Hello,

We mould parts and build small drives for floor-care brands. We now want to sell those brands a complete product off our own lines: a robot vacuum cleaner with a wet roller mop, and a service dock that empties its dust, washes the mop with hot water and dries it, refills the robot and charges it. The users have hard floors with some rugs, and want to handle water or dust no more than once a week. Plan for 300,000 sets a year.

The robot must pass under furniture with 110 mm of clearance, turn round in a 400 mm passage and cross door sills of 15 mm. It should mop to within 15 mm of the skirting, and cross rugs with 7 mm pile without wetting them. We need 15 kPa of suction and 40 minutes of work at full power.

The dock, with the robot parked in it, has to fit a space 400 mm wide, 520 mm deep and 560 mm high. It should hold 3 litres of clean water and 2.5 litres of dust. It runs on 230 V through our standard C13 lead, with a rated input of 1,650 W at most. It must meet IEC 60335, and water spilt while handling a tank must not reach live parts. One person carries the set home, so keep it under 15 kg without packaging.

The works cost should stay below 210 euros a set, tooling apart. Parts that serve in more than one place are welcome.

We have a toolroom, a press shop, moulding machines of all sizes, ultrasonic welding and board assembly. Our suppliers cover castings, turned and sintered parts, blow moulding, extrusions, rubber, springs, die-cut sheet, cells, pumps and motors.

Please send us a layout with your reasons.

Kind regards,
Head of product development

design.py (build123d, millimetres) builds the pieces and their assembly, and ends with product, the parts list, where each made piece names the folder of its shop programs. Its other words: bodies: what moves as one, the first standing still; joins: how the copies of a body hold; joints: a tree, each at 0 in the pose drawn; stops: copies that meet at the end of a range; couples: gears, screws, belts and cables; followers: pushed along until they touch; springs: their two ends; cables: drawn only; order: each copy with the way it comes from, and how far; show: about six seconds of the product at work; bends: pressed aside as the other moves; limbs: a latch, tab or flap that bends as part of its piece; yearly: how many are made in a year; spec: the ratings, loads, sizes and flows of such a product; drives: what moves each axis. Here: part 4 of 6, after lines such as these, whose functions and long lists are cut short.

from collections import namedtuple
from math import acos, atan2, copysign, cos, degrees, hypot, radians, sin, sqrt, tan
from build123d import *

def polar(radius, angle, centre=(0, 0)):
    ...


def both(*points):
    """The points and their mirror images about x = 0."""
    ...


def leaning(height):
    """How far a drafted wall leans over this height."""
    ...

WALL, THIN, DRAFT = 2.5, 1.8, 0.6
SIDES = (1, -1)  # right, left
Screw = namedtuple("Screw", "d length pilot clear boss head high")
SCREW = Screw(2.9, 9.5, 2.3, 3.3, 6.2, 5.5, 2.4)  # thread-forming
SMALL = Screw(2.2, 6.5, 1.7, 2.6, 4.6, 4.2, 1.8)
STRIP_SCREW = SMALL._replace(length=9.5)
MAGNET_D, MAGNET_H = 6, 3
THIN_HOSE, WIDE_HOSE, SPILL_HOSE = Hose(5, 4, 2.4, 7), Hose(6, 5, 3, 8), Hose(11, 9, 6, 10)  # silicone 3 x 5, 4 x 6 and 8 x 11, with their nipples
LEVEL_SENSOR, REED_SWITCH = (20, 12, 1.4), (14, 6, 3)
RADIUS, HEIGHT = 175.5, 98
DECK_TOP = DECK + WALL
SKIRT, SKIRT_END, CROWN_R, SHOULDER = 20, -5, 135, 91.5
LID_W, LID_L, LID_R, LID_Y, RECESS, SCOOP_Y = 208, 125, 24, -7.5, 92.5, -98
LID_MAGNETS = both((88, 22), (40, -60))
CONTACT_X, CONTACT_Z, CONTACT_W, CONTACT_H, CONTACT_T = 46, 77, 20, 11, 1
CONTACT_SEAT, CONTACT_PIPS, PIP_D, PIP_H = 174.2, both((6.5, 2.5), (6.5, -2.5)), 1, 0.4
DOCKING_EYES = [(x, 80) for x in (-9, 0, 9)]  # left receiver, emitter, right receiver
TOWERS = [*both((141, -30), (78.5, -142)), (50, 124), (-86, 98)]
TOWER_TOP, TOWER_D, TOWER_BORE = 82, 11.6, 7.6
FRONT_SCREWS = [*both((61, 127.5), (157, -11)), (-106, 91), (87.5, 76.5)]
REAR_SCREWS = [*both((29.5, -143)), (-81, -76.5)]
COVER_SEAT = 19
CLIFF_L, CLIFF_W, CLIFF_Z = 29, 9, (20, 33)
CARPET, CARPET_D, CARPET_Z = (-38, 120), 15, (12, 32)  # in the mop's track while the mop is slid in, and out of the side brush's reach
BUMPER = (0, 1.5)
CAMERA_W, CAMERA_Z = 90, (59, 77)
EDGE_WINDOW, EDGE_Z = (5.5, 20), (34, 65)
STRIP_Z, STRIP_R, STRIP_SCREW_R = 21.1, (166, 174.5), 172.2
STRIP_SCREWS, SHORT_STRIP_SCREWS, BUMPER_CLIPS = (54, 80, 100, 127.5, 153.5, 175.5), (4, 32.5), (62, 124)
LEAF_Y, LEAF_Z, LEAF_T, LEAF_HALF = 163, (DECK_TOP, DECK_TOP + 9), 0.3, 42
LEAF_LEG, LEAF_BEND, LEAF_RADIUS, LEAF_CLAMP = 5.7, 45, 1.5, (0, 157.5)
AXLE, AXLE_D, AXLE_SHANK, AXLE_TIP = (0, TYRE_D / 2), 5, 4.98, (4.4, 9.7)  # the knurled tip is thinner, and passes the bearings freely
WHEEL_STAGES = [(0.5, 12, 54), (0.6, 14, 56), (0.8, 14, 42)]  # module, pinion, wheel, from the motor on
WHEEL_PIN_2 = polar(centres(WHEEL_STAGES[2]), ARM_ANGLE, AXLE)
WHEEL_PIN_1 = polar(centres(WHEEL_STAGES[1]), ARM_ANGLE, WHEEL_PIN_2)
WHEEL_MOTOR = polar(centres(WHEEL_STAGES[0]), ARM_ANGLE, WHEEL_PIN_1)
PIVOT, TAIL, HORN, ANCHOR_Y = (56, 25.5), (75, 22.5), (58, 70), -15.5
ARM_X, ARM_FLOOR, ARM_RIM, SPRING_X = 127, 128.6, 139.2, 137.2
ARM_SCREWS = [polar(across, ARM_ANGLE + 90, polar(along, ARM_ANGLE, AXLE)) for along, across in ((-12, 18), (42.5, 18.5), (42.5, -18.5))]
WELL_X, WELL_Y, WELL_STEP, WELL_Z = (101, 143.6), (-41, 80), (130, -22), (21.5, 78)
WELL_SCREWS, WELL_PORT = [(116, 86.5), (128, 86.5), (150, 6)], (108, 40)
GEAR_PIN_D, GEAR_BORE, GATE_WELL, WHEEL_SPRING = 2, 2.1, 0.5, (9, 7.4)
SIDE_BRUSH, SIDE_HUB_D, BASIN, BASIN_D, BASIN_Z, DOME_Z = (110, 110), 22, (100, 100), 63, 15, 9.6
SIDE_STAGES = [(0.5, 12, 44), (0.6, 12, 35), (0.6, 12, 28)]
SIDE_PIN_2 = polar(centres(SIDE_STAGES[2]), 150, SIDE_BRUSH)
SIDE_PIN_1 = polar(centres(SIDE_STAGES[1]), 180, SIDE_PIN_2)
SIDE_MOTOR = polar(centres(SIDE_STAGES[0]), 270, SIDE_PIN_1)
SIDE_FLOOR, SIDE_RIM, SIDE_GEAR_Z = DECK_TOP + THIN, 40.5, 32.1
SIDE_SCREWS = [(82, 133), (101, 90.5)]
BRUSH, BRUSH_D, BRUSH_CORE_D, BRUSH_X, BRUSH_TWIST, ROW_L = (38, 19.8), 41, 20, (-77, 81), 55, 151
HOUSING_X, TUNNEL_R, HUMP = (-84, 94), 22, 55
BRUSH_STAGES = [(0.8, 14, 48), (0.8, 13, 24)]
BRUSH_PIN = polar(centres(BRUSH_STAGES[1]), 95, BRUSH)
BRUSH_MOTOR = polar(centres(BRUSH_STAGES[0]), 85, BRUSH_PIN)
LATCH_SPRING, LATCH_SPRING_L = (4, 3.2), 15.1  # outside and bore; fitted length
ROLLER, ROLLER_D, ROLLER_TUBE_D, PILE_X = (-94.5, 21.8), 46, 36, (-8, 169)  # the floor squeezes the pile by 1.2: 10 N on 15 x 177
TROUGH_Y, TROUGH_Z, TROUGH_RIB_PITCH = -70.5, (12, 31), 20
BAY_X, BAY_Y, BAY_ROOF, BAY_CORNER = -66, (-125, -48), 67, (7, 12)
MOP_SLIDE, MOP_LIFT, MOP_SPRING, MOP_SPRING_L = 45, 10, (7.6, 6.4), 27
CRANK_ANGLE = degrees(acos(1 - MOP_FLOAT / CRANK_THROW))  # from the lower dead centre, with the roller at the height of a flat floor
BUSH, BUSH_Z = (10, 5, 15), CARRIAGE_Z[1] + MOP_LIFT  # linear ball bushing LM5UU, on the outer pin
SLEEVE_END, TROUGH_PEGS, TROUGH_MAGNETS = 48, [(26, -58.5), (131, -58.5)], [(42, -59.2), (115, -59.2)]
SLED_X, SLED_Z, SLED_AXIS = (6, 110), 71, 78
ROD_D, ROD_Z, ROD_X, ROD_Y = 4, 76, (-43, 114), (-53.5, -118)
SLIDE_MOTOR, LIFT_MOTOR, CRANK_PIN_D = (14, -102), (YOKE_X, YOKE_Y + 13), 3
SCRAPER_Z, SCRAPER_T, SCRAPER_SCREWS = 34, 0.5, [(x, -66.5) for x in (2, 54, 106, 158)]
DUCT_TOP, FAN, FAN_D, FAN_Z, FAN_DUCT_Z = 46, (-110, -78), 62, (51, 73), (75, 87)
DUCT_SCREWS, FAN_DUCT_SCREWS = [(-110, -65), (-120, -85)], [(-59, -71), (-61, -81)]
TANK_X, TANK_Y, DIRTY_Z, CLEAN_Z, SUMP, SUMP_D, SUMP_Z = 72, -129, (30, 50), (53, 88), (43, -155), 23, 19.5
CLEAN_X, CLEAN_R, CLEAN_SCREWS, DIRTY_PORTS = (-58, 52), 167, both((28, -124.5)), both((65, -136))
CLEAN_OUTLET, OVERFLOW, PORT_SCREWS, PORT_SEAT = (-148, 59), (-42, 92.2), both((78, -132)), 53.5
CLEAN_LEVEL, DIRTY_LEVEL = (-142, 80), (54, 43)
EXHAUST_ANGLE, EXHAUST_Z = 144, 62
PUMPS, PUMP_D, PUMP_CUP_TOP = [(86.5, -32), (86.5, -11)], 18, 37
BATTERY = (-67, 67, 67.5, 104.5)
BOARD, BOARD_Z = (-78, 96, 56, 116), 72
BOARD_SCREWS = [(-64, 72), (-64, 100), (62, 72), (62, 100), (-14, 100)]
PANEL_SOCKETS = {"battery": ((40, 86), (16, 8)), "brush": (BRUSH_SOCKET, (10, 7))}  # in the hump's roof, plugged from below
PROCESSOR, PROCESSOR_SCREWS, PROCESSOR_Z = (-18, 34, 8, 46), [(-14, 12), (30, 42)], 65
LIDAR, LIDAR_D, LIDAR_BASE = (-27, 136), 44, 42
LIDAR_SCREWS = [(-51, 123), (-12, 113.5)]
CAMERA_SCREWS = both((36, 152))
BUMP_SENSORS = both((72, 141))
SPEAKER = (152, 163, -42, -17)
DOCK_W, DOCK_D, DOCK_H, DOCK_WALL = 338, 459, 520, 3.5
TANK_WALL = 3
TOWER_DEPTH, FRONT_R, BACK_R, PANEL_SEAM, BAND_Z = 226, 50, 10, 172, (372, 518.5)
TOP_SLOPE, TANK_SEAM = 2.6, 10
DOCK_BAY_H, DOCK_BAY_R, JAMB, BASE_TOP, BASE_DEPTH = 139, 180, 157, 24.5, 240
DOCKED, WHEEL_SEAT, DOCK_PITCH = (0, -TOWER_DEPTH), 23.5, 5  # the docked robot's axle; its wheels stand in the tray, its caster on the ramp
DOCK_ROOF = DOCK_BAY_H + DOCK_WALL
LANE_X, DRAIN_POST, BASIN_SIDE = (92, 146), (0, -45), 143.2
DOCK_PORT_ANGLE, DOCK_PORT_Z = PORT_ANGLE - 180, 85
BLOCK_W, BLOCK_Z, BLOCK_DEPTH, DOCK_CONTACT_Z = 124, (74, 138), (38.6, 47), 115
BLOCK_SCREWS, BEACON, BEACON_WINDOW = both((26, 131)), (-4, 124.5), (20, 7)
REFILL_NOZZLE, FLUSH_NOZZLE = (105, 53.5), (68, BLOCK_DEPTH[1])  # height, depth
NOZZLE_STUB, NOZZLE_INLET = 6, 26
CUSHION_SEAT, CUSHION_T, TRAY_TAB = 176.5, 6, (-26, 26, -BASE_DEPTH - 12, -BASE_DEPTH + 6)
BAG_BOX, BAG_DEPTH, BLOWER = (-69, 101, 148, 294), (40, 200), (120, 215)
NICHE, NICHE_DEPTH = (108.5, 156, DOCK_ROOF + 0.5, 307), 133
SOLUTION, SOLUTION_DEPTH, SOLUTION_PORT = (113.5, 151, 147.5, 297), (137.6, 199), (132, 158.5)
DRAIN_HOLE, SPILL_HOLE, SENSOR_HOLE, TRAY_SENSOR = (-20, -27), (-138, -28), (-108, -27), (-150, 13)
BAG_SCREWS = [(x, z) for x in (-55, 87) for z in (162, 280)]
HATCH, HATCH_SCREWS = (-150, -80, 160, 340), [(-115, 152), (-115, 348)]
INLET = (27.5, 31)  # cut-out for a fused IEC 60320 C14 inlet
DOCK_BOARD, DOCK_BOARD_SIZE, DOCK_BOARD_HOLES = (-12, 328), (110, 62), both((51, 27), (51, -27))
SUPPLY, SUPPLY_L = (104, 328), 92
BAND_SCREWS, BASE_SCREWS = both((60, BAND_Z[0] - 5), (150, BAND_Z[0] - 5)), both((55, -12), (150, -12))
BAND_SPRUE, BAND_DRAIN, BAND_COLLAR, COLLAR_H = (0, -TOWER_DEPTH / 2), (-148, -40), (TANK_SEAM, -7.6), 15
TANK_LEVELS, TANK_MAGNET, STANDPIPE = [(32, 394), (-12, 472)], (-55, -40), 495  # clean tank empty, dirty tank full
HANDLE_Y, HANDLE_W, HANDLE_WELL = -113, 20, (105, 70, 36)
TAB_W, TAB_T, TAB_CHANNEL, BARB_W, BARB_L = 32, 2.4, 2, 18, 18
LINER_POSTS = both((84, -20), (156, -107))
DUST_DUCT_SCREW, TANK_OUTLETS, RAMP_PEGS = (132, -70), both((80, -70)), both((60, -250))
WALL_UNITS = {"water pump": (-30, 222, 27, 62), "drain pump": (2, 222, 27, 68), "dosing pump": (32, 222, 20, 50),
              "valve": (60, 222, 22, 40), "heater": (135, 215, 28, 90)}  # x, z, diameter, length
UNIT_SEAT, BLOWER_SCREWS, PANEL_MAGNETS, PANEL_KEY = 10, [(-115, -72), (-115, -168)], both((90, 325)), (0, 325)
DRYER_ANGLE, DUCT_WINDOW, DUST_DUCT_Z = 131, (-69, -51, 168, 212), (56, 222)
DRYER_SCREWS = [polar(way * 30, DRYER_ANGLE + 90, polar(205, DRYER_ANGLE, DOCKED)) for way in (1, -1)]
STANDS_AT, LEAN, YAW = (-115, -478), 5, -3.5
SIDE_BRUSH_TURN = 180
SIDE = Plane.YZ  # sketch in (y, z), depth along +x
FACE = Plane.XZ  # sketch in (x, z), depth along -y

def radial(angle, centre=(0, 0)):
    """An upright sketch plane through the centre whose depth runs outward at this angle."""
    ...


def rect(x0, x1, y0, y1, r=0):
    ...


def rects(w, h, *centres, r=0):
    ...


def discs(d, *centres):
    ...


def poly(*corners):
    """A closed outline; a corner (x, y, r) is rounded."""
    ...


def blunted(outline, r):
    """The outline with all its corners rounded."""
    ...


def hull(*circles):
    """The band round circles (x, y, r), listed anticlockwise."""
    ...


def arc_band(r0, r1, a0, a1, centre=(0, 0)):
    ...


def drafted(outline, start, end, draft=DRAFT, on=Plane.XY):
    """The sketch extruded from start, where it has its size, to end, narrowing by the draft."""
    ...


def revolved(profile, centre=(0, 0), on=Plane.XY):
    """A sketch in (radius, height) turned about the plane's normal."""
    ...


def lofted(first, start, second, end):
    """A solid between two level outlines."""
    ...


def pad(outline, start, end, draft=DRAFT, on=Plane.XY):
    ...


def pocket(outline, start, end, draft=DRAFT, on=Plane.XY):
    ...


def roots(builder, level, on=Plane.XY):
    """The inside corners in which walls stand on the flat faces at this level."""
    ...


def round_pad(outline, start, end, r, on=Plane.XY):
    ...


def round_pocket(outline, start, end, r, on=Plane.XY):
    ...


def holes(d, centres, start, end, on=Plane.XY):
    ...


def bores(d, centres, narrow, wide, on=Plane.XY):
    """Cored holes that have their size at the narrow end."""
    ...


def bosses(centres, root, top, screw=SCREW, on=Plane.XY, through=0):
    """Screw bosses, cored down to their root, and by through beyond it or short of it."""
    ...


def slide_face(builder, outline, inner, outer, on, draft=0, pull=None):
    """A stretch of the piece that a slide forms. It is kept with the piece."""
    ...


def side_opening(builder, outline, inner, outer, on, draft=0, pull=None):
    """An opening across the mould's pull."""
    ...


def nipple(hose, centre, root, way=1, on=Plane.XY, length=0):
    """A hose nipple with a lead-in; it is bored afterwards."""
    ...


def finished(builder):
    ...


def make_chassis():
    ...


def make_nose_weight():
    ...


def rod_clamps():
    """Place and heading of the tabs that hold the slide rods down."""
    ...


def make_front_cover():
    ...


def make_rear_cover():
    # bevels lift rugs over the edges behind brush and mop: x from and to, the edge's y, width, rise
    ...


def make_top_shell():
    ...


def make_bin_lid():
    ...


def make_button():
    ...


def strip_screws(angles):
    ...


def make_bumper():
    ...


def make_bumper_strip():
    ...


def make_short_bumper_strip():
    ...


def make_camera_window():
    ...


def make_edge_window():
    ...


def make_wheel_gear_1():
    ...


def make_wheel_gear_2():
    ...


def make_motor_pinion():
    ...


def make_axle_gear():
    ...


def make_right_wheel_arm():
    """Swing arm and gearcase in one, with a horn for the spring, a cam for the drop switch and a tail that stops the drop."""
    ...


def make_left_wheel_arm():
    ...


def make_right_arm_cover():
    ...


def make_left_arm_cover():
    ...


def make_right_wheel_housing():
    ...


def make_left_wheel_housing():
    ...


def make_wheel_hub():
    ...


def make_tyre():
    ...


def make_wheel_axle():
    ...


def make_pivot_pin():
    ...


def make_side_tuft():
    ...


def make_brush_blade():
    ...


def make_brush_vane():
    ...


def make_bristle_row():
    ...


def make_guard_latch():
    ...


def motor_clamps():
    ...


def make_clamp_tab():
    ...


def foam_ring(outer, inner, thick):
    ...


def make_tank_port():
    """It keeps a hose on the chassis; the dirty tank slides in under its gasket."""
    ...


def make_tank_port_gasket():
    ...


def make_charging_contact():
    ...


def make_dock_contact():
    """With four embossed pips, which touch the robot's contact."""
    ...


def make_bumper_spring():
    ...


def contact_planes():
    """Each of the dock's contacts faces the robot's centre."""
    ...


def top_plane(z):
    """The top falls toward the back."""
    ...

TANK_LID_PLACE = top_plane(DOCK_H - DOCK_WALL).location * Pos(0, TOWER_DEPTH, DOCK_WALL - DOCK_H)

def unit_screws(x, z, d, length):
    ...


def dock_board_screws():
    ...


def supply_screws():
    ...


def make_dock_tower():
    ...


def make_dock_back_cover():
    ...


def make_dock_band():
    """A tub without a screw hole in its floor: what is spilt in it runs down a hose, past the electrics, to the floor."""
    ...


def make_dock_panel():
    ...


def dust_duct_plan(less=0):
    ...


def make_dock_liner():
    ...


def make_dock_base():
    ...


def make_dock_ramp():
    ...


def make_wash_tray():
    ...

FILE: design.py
def make_dock_rear_block():
    (z0, z1), (back, face), half = BLOCK_Z, BLOCK_DEPTH, BLOCK_W / 2
    contacts, nozzles = both((CONTACT_X, DOCK_CONTACT_Z)), [(0, z) for z, _ in (REFILL_NOZZLE, FLUSH_NOZZLE)]
    outline = lambda less: rect(-half + less, half - less, z0 + less, z1 - less, 2.5 - less / 2) + rect(-32 + less, 32 - less, z0 - 13 + less, z0 + 5)
    before = lambda radius: [s for plane in contact_planes() for s in drafted(rects(40, 30, (0, DOCK_CONTACT_Z)), radius, 150, 0, plane)]
    with BuildPart() as p:
        pad(outline(0), back, face, on=FACE)
        pad(rects(28, 20, *contacts, r=3), face, 62, on=FACE)
        add(before(CUSHION_SEAT), mode=Mode.SUBTRACT)
        round_pocket(outline(2), back, face - 2, 1, FACE)
        add([room.cut(*before(CUSHION_SEAT + 2)) for room in drafted(rects(24, 16, *contacts, r=1.5), face - 2, 62, on=FACE)], mode=Mode.SUBTRACT)
        pad(arc_band(15, 21, 180, 360, (-4, 131)), face, face + 2, 10, FACE)
        pad(poly((-30, 86), (34, 86), (14, 98, 4), (-30, 98)), face, face + 2, 10, FACE)
        pad(discs(11, nozzles[0]), face, REFILL_NOZZLE[1], on=FACE)
        holes(3, contacts, face, 62, FACE)
        pocket(rects(*BEACON_WINDOW, BEACON, r=2), face - 2, face, 0, FACE)
        # each nozzle's socket runs on as a hose nipple, which stands through the liner
        for z, depth in (REFILL_NOZZLE, FLUSH_NOZZLE):
            root = depth - NOZZLE_STUB - 2
            pad(discs(10.6, (0, z)), face - 1, root, on=FACE)
            nipple(WIDE_HOSE, (0, z), root, -1, FACE, root - NOZZLE_INLET)
            bores(7.1, [(0, z)], depth - NOZZLE_STUB, depth, FACE)
            bores(WIDE_HOSE.way - 0.4, [(0, z)], NOZZLE_INLET, depth, FACE)
        pad(discs(SCREW.boss, *BLOCK_SCREWS), face - 2, back - 0.1, on=FACE)
        holes(SCREW.pilot, BLOCK_SCREWS, back - 0.1, face - 1, FACE)
    return p.part


def make_contact_cushion():
    """The docked robot squeezes it by a third, which presses the contacts together."""
    with BuildPart() as p:
        pad(rects(CONTACT_W, CONTACT_H, (0, 0), r=1.3) - discs(3), 0, CUSHION_T, 0)
    return p.part


def make_dock_guide_bar():
    """It centres the robot and stops it."""
    with BuildPart() as p:
        bar = arc_band(174.6, 177.8, 61, 119, DOCKED) + rect(-18, 18, -BLOCK_DEPTH[1] - 3, -BLOCK_DEPTH[1])
        pad(bar, 77, 84)
    return p.part


def make_dock_nozzle():
    with BuildPart() as p:
        add(revolved(poly((1.5, -NOZZLE_STUB), (3.9, -NOZZLE_STUB), (3.9, 0), (4.8, 0), (4.8, 1.5), (3.2, 2), (2.4, 5.5), (1.5, 5.5))))
    return p.part


def make_dust_port_seal():
    """Two thin lips, which fold against the robot's skirt round its port."""
    ring = lambda more: rects(34 + 2 * more, 42 + 2 * more, (0, 0), r=5 + more)
    with BuildPart() as p:
        pad(ring(10), 0, 2, 0)
        pad(ring(8.5) - ring(7.1), 2, 9, 1.5)
        pad(ring(3.4) - ring(2), 2, 9, 1.5)
        pad(rects(40.1, 48.1, (0, 0), r=8), 0, -7.8, 0)  # squeezed against the duct
        pocket(ring(0), 2, -8, 0)
    return p.part


def make_dock_dust_duct():
    z0, z1 = DUST_DUCT_Z
    with BuildPart() as p:
        pad(dust_duct_plan(), z1, z0)
        round_pocket(dust_duct_plan(2.2), z1, z0 + 2.2, 1.1)
        bosses([DUST_DUCT_SCREW], z0 + 2.2, z0 + 9, through=2.2)
        side_opening(p, rects(25, 38, (121, DOCK_PORT_Z), r=5), 70, 102, FACE, DRAFT)
        side_opening(p, rect(*DUCT_WINDOW, 3), 106, 98, SIDE)
    return finished(p)


def make_dock_duct_cap():
    with BuildPart() as p:
        pad(dust_duct_plan(), DUST_DUCT_Z[1], DUST_DUCT_Z[1] + 2.2, 0)
        pad(blunted(dust_duct_plan(2.3), 1.1) - dust_duct_plan(3.8), DUST_DUCT_Z[1], DUST_DUCT_Z[1] - 2, 0)
    return p.part


def make_dock_duct_gasket():
    with BuildPart() as p:
        pad(rects(26, 52, (0, 0), r=5) - rects(18, 44, (0, 0), r=3), 0, 4, 0)
    return p.part


def make_blower_gasket():
    return foam_ring(76, 56, 2.5)


def bag_outline(less=0):
    x0, x1, z0, z1 = BAG_BOX
    return rect(x0 + less, x1 - less, z0 + less, z1 - less, 12 - less)


def make_bag_box():
    """The bag's chamber and the solution tank's niche, in an inner front that shuts off the tower's mains parts."""
    (back, front), (x0, x1, z0, z1) = BAG_DEPTH, NICHE
    frame = lambda less: rect(less - x1, x1 - less, z0 + less, BAND_Z[0] - 3 - less, 6 - less)
    niche = lambda less: rect(x0 + less, x1 - less, z0 + less, z1 - less, 6 - less)
    with BuildPart() as p:
        pad(frame(0), front, PANEL_SEAM, on=FACE)
        pocket(frame(DOCK_WALL) + rect(*BAG_BOX[:2], z0 - 5, z0 + 10), PANEL_SEAM, front - DOCK_WALL, on=FACE)  # under the chamber, its own wall is the rim
        round_pad(niche(0), front, NICHE_DEPTH, 5, FACE)
        round_pad(bag_outline(), front, back, 1.5 * DOCK_WALL, FACE)
        fillet(roots(p, front - DOCK_WALL, FACE).filter_by(lambda edge: edge.length > 100), DOCK_WALL / 2)
        round_pocket(niche(DOCK_WALL), front, NICHE_DEPTH + DOCK_WALL, DOCK_WALL / 2, FACE)
        pad(rects(2, 2, (SOLUTION[0] + 7, SOLUTION[2] - 1), (SOLUTION[1] - 7, SOLUTION[2] - 1)), NICHE_DEPTH + 1, front - 1, 0, FACE)  # level runners
        holes(14, [SOLUTION_PORT], NICHE_DEPTH, NICHE_DEPTH + DOCK_WALL, FACE)
        pad(discs(MAGNET_D + 4, *PANEL_MAGNETS), front, front - 5, on=FACE)
        round_pocket(bag_outline(DOCK_WALL), front, back + DOCK_WALL, DOCK_WALL / 2, FACE)
        ribs = rects(7.6, 3.4, *[(BAG_BOX[0] + 6.8, z) for z in (180, 250)]) + rects(3.4, 7.6, *[(x, BAG_BOX[3] - 6.8) for x in (-20, 50)])
        pad(ribs, back + DOCK_WALL, back + 105, 0.5, FACE)  # they keep an air way open between bag and grille
        holes(MAGNET_D + 0.05, PANEL_MAGNETS, front, front - MAGNET_H, FACE)
        bosses(BAG_SCREWS, back, back - 6, on=FACE, through=2)
        side_opening(p, rect(*DUCT_WINDOW, 3), BAG_BOX[1] - 6.5, BAG_BOX[1] + 1, SIDE, DRAFT)
        grille = rects(38, 7.5, *[(-BLOWER[0], BLOWER[1] + 10.5 * (k - 1.5)) for k in range(4)])
        side_opening(p, grille, BAG_BOX[0] + 6, BAG_BOX[0] - 1, SIDE, DRAFT)
    return finished(p)


def solution_plan(less=0):
    return rect(SOLUTION[0] + less, SOLUTION[1] - less, less - SOLUTION_DEPTH[1], -SOLUTION_DEPTH[0] - less, 6 - less)


def make_solution_tank():
    """It is pushed into its seal from the front, and drawn out by its fin."""
    (z0, z1), (x, z), tip = SOLUTION[2:], SOLUTION_PORT, NICHE_DEPTH - 1
    wall = SOLUTION_DEPTH[0] + leaning(z1 - z)
    with BuildPart() as p:
        pad(solution_plan(), z1, z0)
        pad(rect(x - 1.5, x + 1.5, -SOLUTION_DEPTH[1] - 13, 2 - SOLUTION_DEPTH[1]), z1, z1 - 45)
        pad(discs(10, SOLUTION_PORT), wall + 0.5, tip, on=FACE)
        round_pocket(solution_plan(TANK_WALL), z1, z0 + TANK_WALL, 1.2)
        slide_face(p, rect(x - 6, x + 6, z - 6, z1), wall + 0.6, tip - 1, FACE)
        side_opening(p, discs(6, SOLUTION_PORT), wall + TANK_WALL + 0.5, tip - 1, FACE)
    return finished(p)


def make_solution_tank_lid():
    z = SOLUTION[3]
    with BuildPart() as p:
        pad(solution_plan(), z, z + WALL, 0)
        pad(solution_plan(TANK_WALL + 0.2), z, z - 6)
        pocket(solution_plan(TANK_WALL + 2), z - 6, z)
        holes(1.2, [(SOLUTION_PORT[0], -sum(SOLUTION_DEPTH) / 2)], z, z + WALL)  # vent
    return p.part


def make_bag_door():
    front, (x0, x1, z0, z1) = BAG_DEPTH[1], BAG_BOX
    with BuildPart() as p:
        pad(bag_outline(), front, front + DOCK_WALL, 0, FACE)
        pad(bag_outline(DOCK_WALL + 2), front, front - 7, on=FACE)
        pocket(bag_outline(DOCK_WALL + 4), front - 7, front, on=FACE)
        pad(rects(70, WALL, ((x0 + x1) / 2, (z0 + z1) / 2), r=1), front + DOCK_WALL, front + 15, on=FACE)
    return p.part


def make_bag_door_gasket():
    with BuildPart() as p:
        pad(bag_outline(DOCK_WALL - 0.8) - bag_outline(DOCK_WALL + 2), 0, 5, 0)
    return p.part


def tank_plan(side, less=0):
    x0, x1, y0, y1 = TANK_SEAM + side * (1.5 + less), side * (DOCK_W / 2 - 5.5 - less), 5.5 - TOWER_DEPTH + less, -5.5 - less
    return poly((x0, y0, 7 - less), (x1, y0, FRONT_R - 5.5 - less), (x1, y1, 7 - less), (x0, y1, 7 - less))


def tank_walls(side):
    """Where the tank's two long walls lie, each with its way out."""
    return [(TANK_SEAM + side * 1.5, -side), (side * (DOCK_W / 2 - 5.5), side)]


def channelled_plan(side, less=0):
    """The tank with a channel in each long wall, for the lid's tabs."""
    return tank_plan(side, less) - rects(2 * (TAB_CHANNEL + less), TAB_W + 5 + 2 * less, *[(x, HANDLE_Y) for x, _ in tank_walls(side)])


def handle_centre(side):
    return (sum(x for x, _ in tank_walls(side)) / 2, HANDLE_Y)


def dock_tank(side):
    z0, z1, outlet = BAND_Z[0] + 6, DOCK_H - DOCK_WALL, TANK_OUTLETS[side < 0]
    with BuildPart() as p:
        pad(channelled_plan(side), z1, z0)
        for x, out in tank_walls(side):  # barbs
            barb = lambda proud, wide: rect(x - out * (TAB_CHANNEL + 1), x - out * (TAB_CHANNEL - proud), HANDLE_Y - wide / 2, HANDLE_Y + wide / 2)
            add(TANK_LID_PLACE * lofted(barb(1.4, BARB_W), z1 - BARB_L, barb(1.6, BARB_W + 2.5), z1 + 1))
        round_pocket(channelled_plan(side, TANK_WALL), z1, z0 + TANK_WALL, 0.9)
        split(bisect_by=top_plane(z1), keep=Keep.BOTTOM)
        pad(discs(10, outlet), z0, z0 - 7)
    return p.part


def make_dock_clean_tank():
    with BuildPart() as p:
        add(dock_tank(1))
        holes(6, TANK_OUTLETS[:1], BAND_Z[0] - 1, BAND_Z[0] + 6 + TANK_WALL)
    return p.part


def make_dock_dirty_tank():
    """It fills over a standpipe, and so can't run back. Its magnet tells the dock that it is in."""
    z0, outlet = BAND_Z[0] + 6, TANK_OUTLETS[1]
    with BuildPart() as p:
        add(dock_tank(-1))
        pad(discs(10, outlet), z0 + TANK_WALL, STANDPIPE)
        pocket(discs(6.2, outlet), z0 - 7, STANDPIPE)
        pad(discs(MAGNET_D + 3.4, TANK_MAGNET), z0, z0 - 2.2, 0)
        holes(MAGNET_D + 0.05, [TANK_MAGNET], z0 - 2.2, z0 - 2.2 + MAGNET_H)
    return p.part


def tank_lid(side):
    """The tank is carried by its lid, whose two tabs hook under the tank's barbs; a finger under a tab lets it go."""
    z, centre, (long, wide, deep) = DOCK_H - DOCK_WALL, handle_centre(side), HANDLE_WELL
    with BuildPart() as p:
        pad(tank_plan(side, -0.8), z, DOCK_H, 0)
        fillet(p.edges().group_by(Axis.Z)[-1], 1.5)
        # skirt, the well under the handle, tabs
        pad(tank_plan(side, TANK_WALL + 0.7), z, z - 8)
        fillet(roots(p, z), 0.65)  # as much as the tank's rim leaves room for
        pocket(tank_plan(side, TANK_WALL + 2.9), z - 8, z)
        fillet(roots(p, z), 1.1)
        pocket(rect(-200, 200, HANDLE_Y - TAB_W + 7, HANDLE_Y + TAB_W - 7), z - 8, z)
        round_pad(rects(long + 2 * WALL, wide + 2 * WALL, centre, r=12), z, DOCK_H - deep - WALL, 1.5 * WALL)
        fillet(roots(p, z).filter_by(lambda edge: edge.length > 15), WALL / 2)
        round_pocket(rects(long, wide, centre, r=12 - WALL), DOCK_H, DOCK_H - deep, WALL / 2)
        pocket(rects(long + 16.2, HANDLE_W + 0.2, centre, r=2.1), DOCK_H, DOCK_H - 2, 0)
        for x, out in tank_walls(side):
            tab, foot = (x + out * (0.8 - TAB_T / 2), HANDLE_Y), z - BARB_L - 3
            pad(rects(TAB_T, TAB_W, tab), z, foot)
            pad(rects(TAB_T - 0.5, TAB_W - 0.5, tab), foot, foot - 2.2, 18)
            side_opening(p, rect(HANDLE_Y - BARB_W / 2 - 2, HANDLE_Y + BARB_W / 2 + 2, z - BARB_L, z), x - out * 3, x + out * 3, SIDE)
    return finished(p)


def make_tank_handle():
    long = HANDLE_WELL[0]
    with BuildPart() as p:
        pad(rects(long + 16, HANDLE_W, (0, 0), r=2), 0, 2, 0)
        pad(rects(long - 0.4, HANDLE_W, (0, 0), r=2), 0, -8)
        round_pocket(rects(long - 4.8, HANDLE_W - 4.4, (0, 0)), -8, 0, 1)
    return p.part


def make_right_tank_lid():
    return tank_lid(1)


def make_left_tank_lid():
    return tank_lid(-1)


def make_tank_seal():
    """A socket for the tank's spigot, with a nipple for the hose."""
    with BuildPart() as p:
        add(revolved(poly((1.5, -12), (2.6, -12), (2.8, -6.5), (7.1, -6.5), (7.25, 0), (10, 0), (10, 3), (4.75, 3), (4.65, -4.5), (1.6, -4.5))))
    return p.part


def make_dock_board():
    with BuildPart() as p:
        pad(rects(*DOCK_BOARD_SIZE, (0, 0), r=3), 0, 1.6, 0)
        holes(3.2, DOCK_BOARD_HOLES, 0, 1.6)
    return p.part


def make_screw(screw, pointed=True):
    r, tip = screw.d / 2, 0.8 * screw.d if pointed else 0.12 * screw.d
    with BuildPart() as p:
        add(revolved(poly((0, -screw.length), (0.2 * r if pointed else 0.76 * r, -screw.length), (r, tip - screw.length), (r, 0), (screw.head / 2, 0),
                          (screw.head / 2, 0.55 * screw.high), (screw.head / 3, screw.high), (0, screw.high))))
        pocket(rects(screw.head / 2, 0.2 * screw.d, (0, 0)) + rects(0.2 * screw.d, screw.head / 2, (0, 0)), screw.high, screw.high / 2, 0)
    return p.part


def make_pin(d, length):
    with BuildPart() as p:
        Cylinder(d / 2, length, align=(Align.CENTER, Align.CENTER, Align.MIN))
        chamfer(p.edges().filter_by(GeomType.CIRCLE), 0.2)
    return p.part


def make_sleeve(outer, bore, length):
    """A bearing's ring, a seal, or a coil spring at its fitted length."""
    with BuildPart() as p:
        pad(discs(outer) - discs(bore), 0, length, 0)
    return p.part


def make_motor(d, length, shaft, spacing, thread):
    """A motor's can with its face on z = 0, two tapped holes, and a plug at the back."""
    with BuildPart() as p:
        pad(discs(d), 0, 4 - length, 0)
        pad(discs(d - 3) + rects(8, 4, (0, d / 2 - 4)), 4 - length, -length, 0)
        pad(discs(7), 0, 1, 0)
        holes(shaft + 0.06, [(0, 0)], 1, 6 - length)
        holes(thread, both((spacing / 2, 0)), 0, -4)
    return p.part


def make_shaft(d, inside, out, flat=0):
    with BuildPart() as p:
        pad(discs(d), -inside, out, 0)
        if flat:
            pocket(rect(-d, d, d / 2 - 0.5, d), out, out - flat, 0)
    return p.part

def make_n20_gearmotor():
    with BuildPart() as p:
        pad(rects(12, 10, (0, 0)), 0, -9, 0)
        pad(discs(12) & rects(12, 10, (0, 0)), -9, -24, 0)
        pad(rects(12, 10, (0, 1.5)), -24, -28, 0)  # encoder
        pad(discs(4), 0, 0.7, 0)
        holes(3.06, [(0, 0)], 1, -8.1)
    return p.part


def make_fan_housing():
    z0, z1 = FAN_Z
    nozzle = radial(EXHAUST_ANGLE, FAN)
    with BuildPart() as p:
        pad(discs(FAN_D, FAN), z0, z1, 0)
        fillet(p.edges().filter_by(GeomType.CIRCLE), 1.5)
        pad(rects(16, 18, (-3, EXHAUST_Z), r=2), 20, 40, 0, nozzle)
        pocket(discs(FAN_D - 4, FAN), z0 + 4, z1 - 2, 0)
        pocket(rects(13, 14, (-3, EXHAUST_Z), r=1), 20, 40, 0, nozzle)
        pad(discs(24, FAN), z0 + 4, z0 + 9, 0)
        holes(28, [FAN], z1 - 2, z1)
        holes(3.06, [FAN], z0 + 1, z0 + 9)
    return p.part


def make_fan_impeller():
    with BuildPart() as p:
        pad(discs(3), 1.1, 11, 0)
        pad(discs(48), 9.2, 11, 0)
        pad(Sketch([arc_band(16, 17, a + 60, a + 125, polar(13, a)).face() for a in range(0, 360, 40)]), 11, 18.5, 0)
    return p.part


def make_lidar_base():
    with BuildPart() as p:
        pad(discs(LIDAR_D, LIDAR), LIDAR_BASE, LIDAR_BASE + 7, 0)
        for x, y in LIDAR_SCREWS:
            pad(hull((x, y, 3.6), ((x + LIDAR[0]) / 2, (y + LIDAR[1]) / 2, 5)), LIDAR_BASE, LIDAR_BASE + WALL, 0)
        holes(SCREW.clear, LIDAR_SCREWS, LIDAR_BASE, LIDAR_BASE + WALL)
        holes(6.5, LIDAR_SCREWS, LIDAR_BASE + WALL, LIDAR_BASE + 7)
        holes(12.1, [LIDAR], LIDAR_BASE + 1, LIDAR_BASE + 7)
    return p.part


def make_lidar_head():
    with BuildPart() as p:
        pad(discs(12), 1.1, 7.5, 0)
        pad(discs(38), 7.5, 17.5, 0)
        pocket(discs(6, *both((6, 12.5))), -20, -15, 0, FACE)
    return p.part


def make_camera():
    z0, z1 = CAMERA_Z[0] + 2, CAMERA_Z[1]
    with BuildPart() as p:
        pad(rect(-30, 30, 147, 165, 2), z0, z1, 0)
        pad(rect(-40, 40, 148, 156, 2), z1 - WALL, z1, 0)
        holes(SCREW.clear, CAMERA_SCREWS, z0, z1)
        pad(discs(9, (0, z0 + 8)) + discs(6, *both((22, z0 + 8))), -165, -168, 0, FACE)
    return p.part


def make_edge_sensor():
    x = WELL_X[1] + 1.84
    with BuildPart() as p:
        pad(poly((x, 19), (165, 19), (158, 54), (x, 54)), EDGE_Z[0] + 2, EDGE_Z[1] - 1, -DRAFT)
    return p.part


def make_drop_sensor():
    with BuildPart() as p:
        pad(rects(CLIFF_L - 0.2, CLIFF_W - 0.2, (0, 0), r=2), *CLIFF_Z, 0)
        pad(rects(CLIFF_L + 2, CLIFF_W + 2, (0, 0), r=3), DECK_TOP + 2.5, DECK_TOP + 4, 0)
        pocket(rects(10, 6, *both((7, 0)), r=1), CLIFF_Z[0], CLIFF_Z[0] + 0.8, 0)
    return p.part


def make_carpet_sensor():
    """Its flange lies on the deck, and its face in a window of the front bottom cover."""
    with BuildPart() as p:
        pad(discs(CARPET_D, CARPET), *CARPET_Z, 0)
        pad(discs(CARPET_D + 3, CARPET), DECK_TOP, DECK_TOP + 1.5, 0)
        pocket(discs(CARPET_D - 4, CARPET), CARPET_Z[0], CARPET_Z[0] + 0.5, 0)
    return p.part


def make_wheel_switch():
    """With its plunger pressed in by 0.8, as the arm's cam holds it while the wheel is in."""
    with BuildPart() as p:
        pad(rects(5.8, 12.8, (0, 0)), 0, 6.5, 0)
        pad(rects(2.9, 1.2, (0, 0)), 0, -1.4, 0)
    return p.part


def make_optical_switch():
    with BuildPart() as p:
        pad(rect(-3.5, 3.5, -3.5, 11, 1), 0, 2, 0)
        pad(rect(-3.5, 3.5, 4, 11, 1), 2, 9, 0)
        holes(SMALL.clear, [(0, 0)], 0, 2)
    return p.part


def make_battery():
    x0, x1, y0, y1 = BATTERY
    with BuildPart() as p:
        pad(rect(y0, y1, 17, HUMP - 0.2, 9), x0, x1, 0, SIDE)
        centre, (w, h) = PANEL_SOCKETS["battery"]
        pocket(rects(w + 5, h + 5, centre, r=1), HUMP, HUMP - 7.5, 0)  # its contacts meet the socket as it is pushed home
    return p.part


def make_panel_socket(w, h, angled=False):
    """It snaps into a wall's cut-out, with its keyed mouth toward -z, or toward -x if it is angled."""
    with BuildPart() as p:
        pad(rects(w - 0.2, h - 0.2, (0, 0), r=1), 0, 7, 0)
        for way in (1, -1):
            pad(poly((way * (h / 2 - 0.5), WALL + 0.05), (way * (h / 2 + 0.5), WALL + 0.05), (way * (h / 2 - 0.5), 6.5)), -3, 3, 0, SIDE)
        pad(rects(w + 4, h + 4, (0, 0), r=1), 0, -6, 0)
        if angled:
            pocket(rects(h, 3.6, (0, -3)) + rects(2, 2, (0, -4.3)), -w / 2 - 2, 0, 0, SIDE)
        else:
            pocket(rects(w, h, (0, 0)) + rects(3, h + 2, (0, 0)), -6, -1.5, 0)
    return p.part


def make_processor_module():
    x0, x1, y0, y1 = PROCESSOR
    with BuildPart() as p:
        pad(rect(*PROCESSOR, 2), PROCESSOR_Z, PROCESSOR_Z + 1.6, 0)
        pad(rect(x0 + 9, x1 - 9, y0 + 3, y1 - 9, 1), PROCESSOR_Z + 1.6, PROCESSOR_Z + 4.6, 0)
        pad(rects(12, 4.5, (x0 + 10, y1 - 4), (x0 + 26, y1 - 4)), PROCESSOR_Z + 1.6, PROCESSOR_Z + 6, 0)
        holes(SMALL.clear, PROCESSOR_SCREWS, PROCESSOR_Z, PROCESSOR_Z + 1.6)
    return p.part


def make_power_switch():
    with BuildPart() as p:
        pad(rects(12, 6, (0, 0)), 0, 5.8, 0)
        pad(rects(3.5, 3.5, (-2, 0)), 5.8, 10, 0)
    return p.part


def make_docking_receiver():
    z, inside = DOCKING_EYES[0][1], RADIUS - WALL - 0.72
    with BuildPart() as p:
        pad(rect(-14, 14, -180, 4.2 - inside) & discs(2 * inside), z - 5, z + 5, 0)
        pad(discs(5, *DOCKING_EYES), inside - 1, inside + 2.2, 0, radial(270))
    return p.part


def make_flat_sensor(w, h, thick):
    with BuildPart() as p:
        pad(rects(w, h, (0, 0), r=1), 0, thick, 0)
    return p.part


def make_small_pump():
    with BuildPart() as p:
        pad(discs(PUMP_D), 0, 44, 0)
        pad(discs(THIN_HOSE.nipple, *both((4.5, 0))), 44, 50, 0)
    return p.part


def make_speaker():
    with BuildPart() as p:
        pad(rect(*SPEAKER, 2), DECK_TOP, 64, 0)
        pocket(rects(18, 30, (sum(SPEAKER[2:]) / 2, 46), r=8), SPEAKER[1], SPEAKER[1] - 1, 0, SIDE)
    return p.part


def make_check_valve(length, barb):
    """A grommet with a barb that lies behind the tank's wall."""
    with BuildPart() as p:
        add(revolved(poly((1.5, 0), (3.8, 0), (4.7, barb), (4.25, barb), (4.25, length), (2.8, length), (1.5, length - 2))))
    return p.part


def make_wall_unit(d, length, outlets=1):
    """A pump, valve or heater: a drum on a foot with two ears, and hose nipples at its ends."""
    nipples, tip = both((d / 2 - 3.5, d / 2 + 0.5)), length / 2 + WIDE_HOSE.length
    with BuildPart() as p:
        pad(rects(10, length + 19, (0, 0), r=3), 0, WALL, 0)
        pad(discs(d, (0, d / 2 + 0.5)), -length / 2, length / 2, 0, FACE)
        pad(discs(WIDE_HOSE.nipple, nipples[0]), 0, -tip, 0, FACE)
        pad(discs(WIDE_HOSE.nipple, *nipples[:outlets]), 0, tip, 0, FACE)
        holes(SCREW.clear, unit_screws(0, 0, d, length), 0, WALL)
    return p.part


def make_docking_beacon():
    w, h = BEACON_WINDOW
    with BuildPart() as p:
        pad(rects(w + 4, h + 3, (0, 0), r=2), -4, 0, 0)
        pad(rects(w - 0.2, h - 0.2, (0, 0), r=2), 0, 2, 0)
    return p.part


def make_power_supply():
    with BuildPart() as p:
        pad(rects(SUPPLY_L, 64, (0, 0), r=3), 0, 30, 0)
        pad(rects(SUPPLY_L + 17, 12, (0, 0), r=3), 0, WALL, 0)
        holes(SCREW.clear, both((SUPPLY_L / 2 + 4, 0)), 0, WALL)
    return p.part


def make_dock_blower():
    (depth, z), x1, foot = BLOWER, BAG_BOX[0] - 1, DOCK_ROOF + 8
    with BuildPart() as p:
        pad(discs(100, (-depth, z)), x1, x1 - 36, 0, SIDE)
        pad(discs(74, (-depth, z)), x1 - 36, x1 - 88, 0, SIDE)
        pocket(discs(40, (-depth, z)), x1, x1 - 20, 0, SIDE)
        pad(rect(-125, -105, BLOWER_SCREWS[1][1] - 6, BLOWER_SCREWS[0][1] + 6, 3), foot, foot + WALL, 0)
        pad(rect(-122, -108, -depth - 25, -depth + 25), foot, z - 25, 0)
        holes(SCREW.clear, BLOWER_SCREWS, foot, foot + WALL)
    return p.part


def make_dryer():
    foot, plane = BASE_TOP + 8, radial(DRYER_ANGLE, DOCKED)
    with BuildPart() as p:
        pad(rect(-25, 25, foot, foot + 60, 4), 185, 220, 0, plane)
        pad(rect(-35, 35, foot, foot + WALL), 200, 210, 0, plane)
        pocket(rects(38, 10, (0, BASE_TOP + 19), r=2), 185, 205, 0, plane)
        pocket(discs(40, (0, foot + 34)), 220, 212, 0, plane)
        holes(SCREW.clear, DRYER_SCREWS, foot, foot + WALL)
    return p.part


def make_dust_bag():
    (back, front), (x0, x1, z0, z1) = BAG_DEPTH, BAG_BOX
    outline = lambda less: rect(x0 + 5.6 + less, x1 - less, z0 + less, z1 - 5.6 - less, 12 - less)
    with BuildPart() as p:
        round_pad(outline(DOCK_WALL + 0.1), front - 7.2, back + DOCK_WALL, 2, FACE)
        round_pocket(outline(DOCK_WALL + 1.1), front - 8.2, back + DOCK_WALL + 1, 1, FACE)
        pocket(rect(*DUCT_WINDOW, 3), BAG_BOX[1] - 8, BAG_BOX[1], 0, SIDE)
    return p.part


def make_mains_inlet():
    with BuildPart() as p:
        pad(rects(INLET[0] - 0.2, INLET[1] - 0.2, (0, 0), r=1), 0, 18, 0)
        for way in (1, -1):  # snap-in clips
            pad(poly((way * (INLET[1] / 2 - 0.5), WALL + 0.05), (way * (INLET[1] / 2 + 0.7), WALL + 0.05), (way * (INLET[1] / 2 - 0.5), 9)), -6, 6, 0, SIDE)
        pad(rects(INLET[0] + 4, INLET[1] + 4, (0, 0), r=2), 0, -2.4, 0)
        pocket(rects(24, 16, (0, 5), r=3), -2.4, 14, 0)
        pad(rects(2, 4, (0, 7), *both((7, 3))), 14, 1, 0)
        pocket(rects(23, 8, (0, -9.5), r=1), -2.4, -1.8, 0)
    return p.part


# ---------------------------------------------------------------- places
ROBOT = Pos(*STANDS_AT) * Rot(0, 0, YAW) * Rot(90 - LEAN, 0, 0) * Pos(0, RADIUS - 0.4, -SKIRT)
SIDE_BRUSH_PLACE = ROBOT * Pos(*SIDE_BRUSH) * Rot(0, 0, SIDE_BRUSH_TURN) * Pos(*SIDE_BRUSH).inverse()
M2, M25, M3 = Screw(2, 4, 0, 0, 0, 4, 1.6), Screw(2.5, 5, 0, 0, 0, 5, 2.1), Screw(3, 5, 0, 0, 0, 5.6, 2.4)  # with a locking patch


def at(x, y, z):
    return list((ROBOT * Pos(x, y, z)).position)


def way(x, y, z):
    return list(Vector(at(x, y, z)) - Vector(at(0, 0, 0)))


def upright(centre, z, up=1, turn=0):
    return Plane((*centre, z), (*polar(1, turn), 0), (0, 0, up)).location


def across(centre, x, out=1, turn=0):
    """On an axis along x through (y, z)."""
    return Plane((x, *centre), (0, *polar(1, turn)), (out, 0, 0)).location


def facing(centre, depth, out=1, turn=0):
    """On an axis along y through (x, z), depth before y = 0."""
    return Plane((centre[0], -depth, centre[1]), (cos(radians(turn)), 0, sin(radians(turn))), (0, -out, 0)).location


def on_draft(place, overhang):
    """On a drafted wall that overhangs (1) or leans back (-1)."""
    return place * Rot(overhang * DRAFT, 0, 0)


def phases(stages, axes):
    """How far each gear of a train is turned, from the motor on, for its teeth to fall into the gaps of the one before."""
    turns = [0]
    for (_, driver, driven), a, b in zip(stages, axes, axes[1:]):
        line = degrees(atan2(b[1] - a[1], b[0] - a[0]))
        turns.append(line + 180 + (180 - (turns[-1] - line) * driver) / driven)
    return turns


WHEEL_TURNS = phases(WHEEL_STAGES, [WHEEL_MOTOR, WHEEL_PIN_1, WHEEL_PIN_2, AXLE])
SIDE_TURNS = phases([(m, b, a) for m, a, b in SIDE_STAGES[::-1]], [SIDE_BRUSH, SIDE_PIN_2, SIDE_PIN_1, SIDE_MOTOR])[::-1]
BRUSH_TURNS = phases([(m, b, a) for m, a, b in BRUSH_STAGES[::-1]], [BRUSH, BRUSH_PIN, BRUSH_MOTOR])[::-1]
BRUSH_MIDDLE = sum(BRUSH_X) / 2
SPRING_SPAN = (ANCHOR_Y + 1.95, HORN[0] - 3.8)
MOP_BEARING_X = PILE_X[1] - 12.6

SCREW_SETS = {
    "right wheel": [ROBOT * upright(c, WELL_Z[0], -1) for c in WELL_SCREWS],
    "left wheel": [ROBOT * upright((-x, y), WELL_Z[0], -1) for x, y in WELL_SCREWS],
    "side gearbox": [ROBOT * upright(c, SIDE_RIM + THIN) for c in SIDE_SCREWS],
    "duct": [ROBOT * upright(c, DUCT_TOP + 2) for c in DUCT_SCREWS],
    "lidar": [ROBOT * upright(c, LIDAR_BASE + WALL) for c in LIDAR_SCREWS],
    "board": [ROBOT * upright(c, BOARD_Z + 1.6) for c in BOARD_SCREWS],
    "camera": [ROBOT * upright(c, CAMERA_Z[1] - WALL, -1) for c in CAMERA_SCREWS],
    "top shell": [ROBOT * upright(c, TOWER_TOP - WALL, -1) for c in TOWERS],
    "front cover": [ROBOT * upright(c, COVER_SEAT, -1) for c in FRONT_SCREWS],
    "rear cover": [ROBOT * upright(c, COVER_SEAT, -1) for c in REAR_SCREWS],
    "dock units": [facing(c, UNIT_SEAT + WALL) for c in [s for unit in WALL_UNITS.values() for s in unit_screws(*unit)] + supply_screws()],
    "dock board": [facing(c, UNIT_SEAT + 1.6) for c in dock_board_screws()],
    "base": [upright(c, BASE_TOP - DOCK_WALL - 3.6, -1) for c in BASE_SCREWS],
    "dryer": [upright(c, BASE_TOP + 8 + WALL) for c in DRYER_SCREWS],
    "rear block": [facing(c, 34.47, -1) for c in BLOCK_SCREWS],
    "liner": [upright(c, BASE_TOP + 8 + WALL) for c in LINER_POSTS],
    "dust duct": [upright(DUST_DUCT_SCREW, DUST_DUCT_Z[0] - WALL, -1)],
    "blower": [upright(c, DOCK_ROOF + 8 + WALL) for c in BLOWER_SCREWS],
    "bag box": [facing(c, BAG_DEPTH[0] - 6 - WALL, -1) for c in BAG_SCREWS],
    "band": [facing(c, 0, -1) for c in BAND_SCREWS],
    "back cover": [facing(c, 0, -1) for c in HATCH_SCREWS],
}
SMALL_SETS = {
    "right arm": [ROBOT * across(c, ARM_RIM + THIN) for c in ARM_SCREWS],
    "left arm": [ROBOT * across(c, -ARM_RIM - THIN, -1) for c in ARM_SCREWS],
    "sled motors": [ROBOT * upright((x, y), SLED_AXIS + 7) for x, y, _ in motor_clamps()],
    "rods": [ROBOT * upright((x, y), ROD_Z + ROD_D / 2 + 2) for x, y, _ in rod_clamps()],
    "fan duct": [ROBOT * upright(c, FAN_DUCT_Z[0] + THIN) for c in FAN_DUCT_SCREWS],
    "tank ports": [ROBOT * upright(c, PORT_SEAT + 2) for c in PORT_SCREWS],
    "processor": [ROBOT * upright(c, PROCESSOR_Z + 1.6) for c in PROCESSOR_SCREWS],
    "clean tank": [ROBOT * upright(c, CLEAN_Z[1] + THIN) for c in CLEAN_SCREWS],
    "bump sensors": [ROBOT * upright(c, 34) for c in BUMP_SENSORS],
    "bumper spring": [ROBOT * upright(LEAF_CLAMP, LEAF_Z[1] + 2)],
}
STRIP_SETS = {"strips": [ROBOT * upright(c, STRIP_Z, -1) for c in strip_screws(STRIP_SCREWS + SHORT_STRIP_SCREWS)]}
WET_SETS = {"scraper": [ROBOT * upright(c, SCRAPER_Z - SCRAPER_T, -1) for c in SCRAPER_SCREWS]}
MAGNET_SETS = {
    "top shell": [ROBOT * upright(c, RECESS - MAGNET_H) for c in LID_MAGNETS],
    "lid": [ROBOT * upright(c, RECESS) for c in LID_MAGNETS],
    "carriage": [ROBOT * upright(c, TROUGH_Z[1]) for c in TROUGH_MAGNETS],
    "trough": [ROBOT * upright(c, TROUGH_Z[1] - MAGNET_H) for c in TROUGH_MAGNETS],
    "bag box": [facing(c, BAG_DEPTH[1] - MAGNET_H) for c in PANEL_MAGNETS],
    "front panel": [facing(c, BAG_DEPTH[1]) for c in PANEL_MAGNETS],
    "panel key": [facing(PANEL_KEY, BAG_DEPTH[1])],
    "dock dirty tank": [upright(TANK_MAGNET, BAND_Z[0] + 3.8)],
}
LEVEL_PLACES = [  # the robot's clean and dirty tank; the dock's clean tank, dirty tank and tray
    ROBOT * on_draft(across(CLEAN_LEVEL, CLEAN_X[1] - leaning(CLEAN_Z[1] - CLEAN_LEVEL[1])), 1),
    ROBOT * on_draft(facing(DIRTY_LEVEL, WALL - BAY_Y[0] - leaning(DIRTY_LEVEL[1] - DECK_TOP)), -1),
    *[on_draft(facing(c, DOCK_WALL + leaning(BAND_Z[1] - c[1])), -1) for c in TANK_LEVELS],
    on_draft(across(TRAY_SENSOR, leaning(BASE_TOP - DOCK_WALL - TRAY_SENSOR[1]) - BASIN_SIDE, -1, 180), 1)]
POPPET_SPRING_Z = (SUMP_Z + 3.2, DIRTY_Z[1])


def contact_place(angle):
    return radial(angle).offset(CONTACT_SEAT) * Pos(0, CONTACT_Z)


def dock_contact_places(radius):
    return [plane.offset(radius) * Pos(0, DOCK_CONTACT_Z) for plane in contact_planes()]


if __name__ == "__main__":
    screw, small_screw, m2_screw = make_screw(SCREW), make_screw(SMALL), make_screw(M2, False)
    m25_screw, m3_screw, magnet = make_screw(M25, False), make_screw(M3, False), make_pin(MAGNET_D, MAGNET_H)
    strip_screw, weight_screw = make_screw(STRIP_SCREW), make_screw(M3._replace(length=12), False)
    cushion, tank_valve, dock_contact, tank_handle = make_contact_cushion(), make_sleeve(6, 3, 10), make_dock_contact(), make_tank_handle()
    level_sensor, reed_switch, tank_port, port_gasket = make_flat_sensor(*LEVEL_SENSOR), make_flat_sensor(*REED_SWITCH), make_tank_port(), make_tank_port_gasket()
    slide_rod, bushing = make_pin(ROD_D, ROD_X[1] - ROD_X[0]), make_sleeve(BUSH[0], BUSH[1] + 0.04, BUSH[2])
    ring_685, race_685 = make_sleeve(6.9, 5, 5), make_sleeve(11, 7.2, 5)
    bearings_685 = [*[ROBOT * across(AXLE, s * x, s) for s in SIDES for x in (114, 122)], ROBOT * across(ROLLER, MOP_BEARING_X)]
    wheel_gear_1, wheel_gear_2, axle_gear, motor_pinion = make_wheel_gear_1(), make_wheel_gear_2(), make_axle_gear(), make_motor_pinion()
    hub, tyre, axle, gear_pin = make_wheel_hub(), make_tyre(), make_wheel_axle(), make_pin(GEAR_PIN_D, 14)
    wheel_motor, wheel_shaft, pivot_pin = make_motor(26, 25, 2, 17, 2), make_shaft(2, 18.9, 6.5), make_pivot_pin()
    wheel_spring, wheel_switch = make_sleeve(*WHEEL_SPRING, SPRING_SPAN[1] - SPRING_SPAN[0]), make_wheel_switch()
    tuft, blade, vane, bristles, latch = make_side_tuft(), make_brush_blade(), make_brush_vane(), make_bristle_row(), make_guard_latch()
    latch_spring, mop_spring, guide_pin, side_pin = make_sleeve(*LATCH_SPRING, LATCH_SPRING_L), make_sleeve(*MOP_SPRING, MOP_SPRING_L), make_pin(BUSH[1], 35), make_pin(GEAR_PIN_D, 16)
    n20, n20_shaft, clamp_tab, contact = make_n20_gearmotor(), make_shaft(3, 8, 10, 8), make_clamp_tab(), make_charging_contact()
    drop_sensor, bump_sensor, pump, nozzle, tank_seal = make_drop_sensor(), make_optical_switch(), make_small_pump(), make_dock_nozzle(), make_tank_seal()
    n20_places = [ROBOT * facing((x, SLED_AXIS), -y) for x, y in (SLIDE_MOTOR, LIFT_MOTOR)]
    crank_place = n20_places[1] * Rot(0, 0, 270 - CRANK_ANGLE)
    panel_socket = lambda name: upright(PANEL_SOCKETS[name][0], HUMP) * make_panel_socket(*PANEL_SOCKETS[name][1], angled=name == "brush")
    wall_unit = lambda name, *outlets: facing(WALL_UNITS[name][:2], UNIT_SEAT) * make_wall_unit(*WALL_UNITS[name][2:], *outlets)
    assembly = Compound(children=[
        Location() * make_dock_tower(),  # Dock tower-1
        Location() * make_dock_base(),  # Dock base-1
        Location() * make_dock_ramp(),  # Dock ramp-1
        Location() * make_dock_liner(),  # Bay liner-1
        Location() * make_dock_panel(),  # Front panel-1
        Location() * make_dock_band(),  # Upper band-1
        Location() * make_dock_back_cover(),  # Back cover-1
        Location() * make_dock_clean_tank(),  # Dock clean water tank-1
        Location() * make_dock_dirty_tank(),  # Dock dirty water tank-1
        TANK_LID_PLACE * make_right_tank_lid(),  # Right tank lid-1
        TANK_LID_PLACE * make_left_tank_lid(),  # Left tank lid-1
        *[TANK_LID_PLACE * upright(handle_centre(s), DOCK_H - 2) * tank_handle for s in SIDES],  # Tank handle
        *[upright(c, BAND_Z[0] + DOCK_WALL) * tank_seal for c in TANK_OUTLETS],  # Tank seal
        facing(SOLUTION_PORT, NICHE_DEPTH + DOCK_WALL) * tank_seal,  # Tank seal-3
        upright(TANK_OUTLETS[0], BAND_Z[0] - 1) * tank_valve,  # Tank valve-1
        facing(SOLUTION_PORT, NICHE_DEPTH - 1) * tank_valve,  # Tank valve-2
        upright(BAND_COLLAR, BAND_Z[0] + DOCK_WALL + COLLAR_H - 4) * make_sleeve(4.4, 2, 5),  # Lead grommet-1
        upright(TANK_MAGNET, BAND_Z[0], -1) * reed_switch,  # Reed switch-1
        facing(PANEL_KEY, BAG_DEPTH[1] - DOCK_WALL, -1) * reed_switch,  # Reed switch-2
        facing(BEACON, BLOCK_DEPTH[1] - 2) * make_docking_beacon(),  # Docking beacon-1
        Location() * make_wash_tray(),  # Wash tray-1
        Location() * make_dock_rear_block(),  # Rear block-1
        Location() * make_dock_guide_bar(),  # Guide bar-1
        *[facing((0, z), depth) * nozzle for z, depth in (REFILL_NOZZLE, FLUSH_NOZZLE)],  # Dock nozzle
        radial(DOCK_PORT_ANGLE, DOCKED).offset(177.9) * Pos(0, DOCK_PORT_Z) * Rot(0, 180, 0) * make_dust_port_seal(),  # Dust port seal-1
        Location() * make_dock_dust_duct(),  # Dust duct-1
        Location() * make_dock_duct_cap(),  # Dust duct cap-1
        across((sum(DUCT_WINDOW[:2]) / 2, sum(DUCT_WINDOW[2:]) / 2), BAG_BOX[1] - 2.55) * make_dock_duct_gasket(),  # Duct gasket-1
        Location() * make_bag_box(),  # Bag box-1
        Location() * make_bag_door(),  # Bag door-1
        facing((0, 0), BAG_DEPTH[1] - 5) * make_bag_door_gasket(),  # Bag door gasket-1
        Location() * make_solution_tank(),  # Solution tank-1
        Location() * make_solution_tank_lid(),  # Solution tank lid-1
        Location() * make_dust_bag(),  # Dust bag-1
        across((-BLOWER[0], BLOWER[1]), BAG_BOX[0] - 1) * make_blower_gasket(),  # Suction motor gasket-1
        Location() * make_dock_blower(),  # Dock suction motor-1
        Location() * make_dryer(),  # Drying fan-1
        wall_unit("water pump"),  # Dock water pump-1
        wall_unit("drain pump"),  # Drain pump-1
        wall_unit("dosing pump"),  # Dosing pump-1
        wall_unit("valve", 2),  # Solenoid valve-1
        wall_unit("heater"),  # Water heater-1
        facing(SUPPLY, UNIT_SEAT) * make_power_supply(),  # Power supply-1
        facing(DOCK_BOARD, UNIT_SEAT) * make_dock_board(),  # Dock board-1
        facing((sum(HATCH[:2]) / 2, HATCH[3] - 25), 0) * make_mains_inlet(),  # Mains inlet-1
        ROBOT * make_chassis(),  # Chassis-1
        ROBOT * make_front_cover(),  # Front bottom cover-1
        ROBOT * make_rear_cover(),  # Rear bottom cover-1
        ROBOT * make_top_shell(),  # Top shell-1

        ROBOT * make_bin_lid(),  # Bin lid-1
        ROBOT * make_button(),  # Button-1
        ROBOT * make_nose_weight(),  # Nose weight-1
        ROBOT * make_bumper(),  # Bumper-1
        ROBOT * make_bumper_strip(),  # Bumper strip-1
        ROBOT * make_short_bumper_strip(),  # Short bumper strip-1
        ROBOT * make_camera_window(),  # Camera window-1
        ROBOT * Pos(*BUMPER) * Rot(0, 0, sum(EDGE_WINDOW) / 2 - 90) * make_edge_window(),  # Edge sensor window-1
        ROBOT * Pos(0, LEAF_Y, LEAF_Z[0]) * make_bumper_spring(),  # Bumper spring-1
        ROBOT * make_right_wheel_housing(),  # Right wheel housing-1
        ROBOT * make_left_wheel_housing(),  # Left wheel housing-1
        ROBOT * make_right_wheel_arm(),  # Right wheel arm-1
        ROBOT * make_left_wheel_arm(),  # Left wheel arm-1
        ROBOT * make_right_arm_cover(),  # Right arm cover-1
        ROBOT * make_left_arm_cover(),  # Left arm cover-1
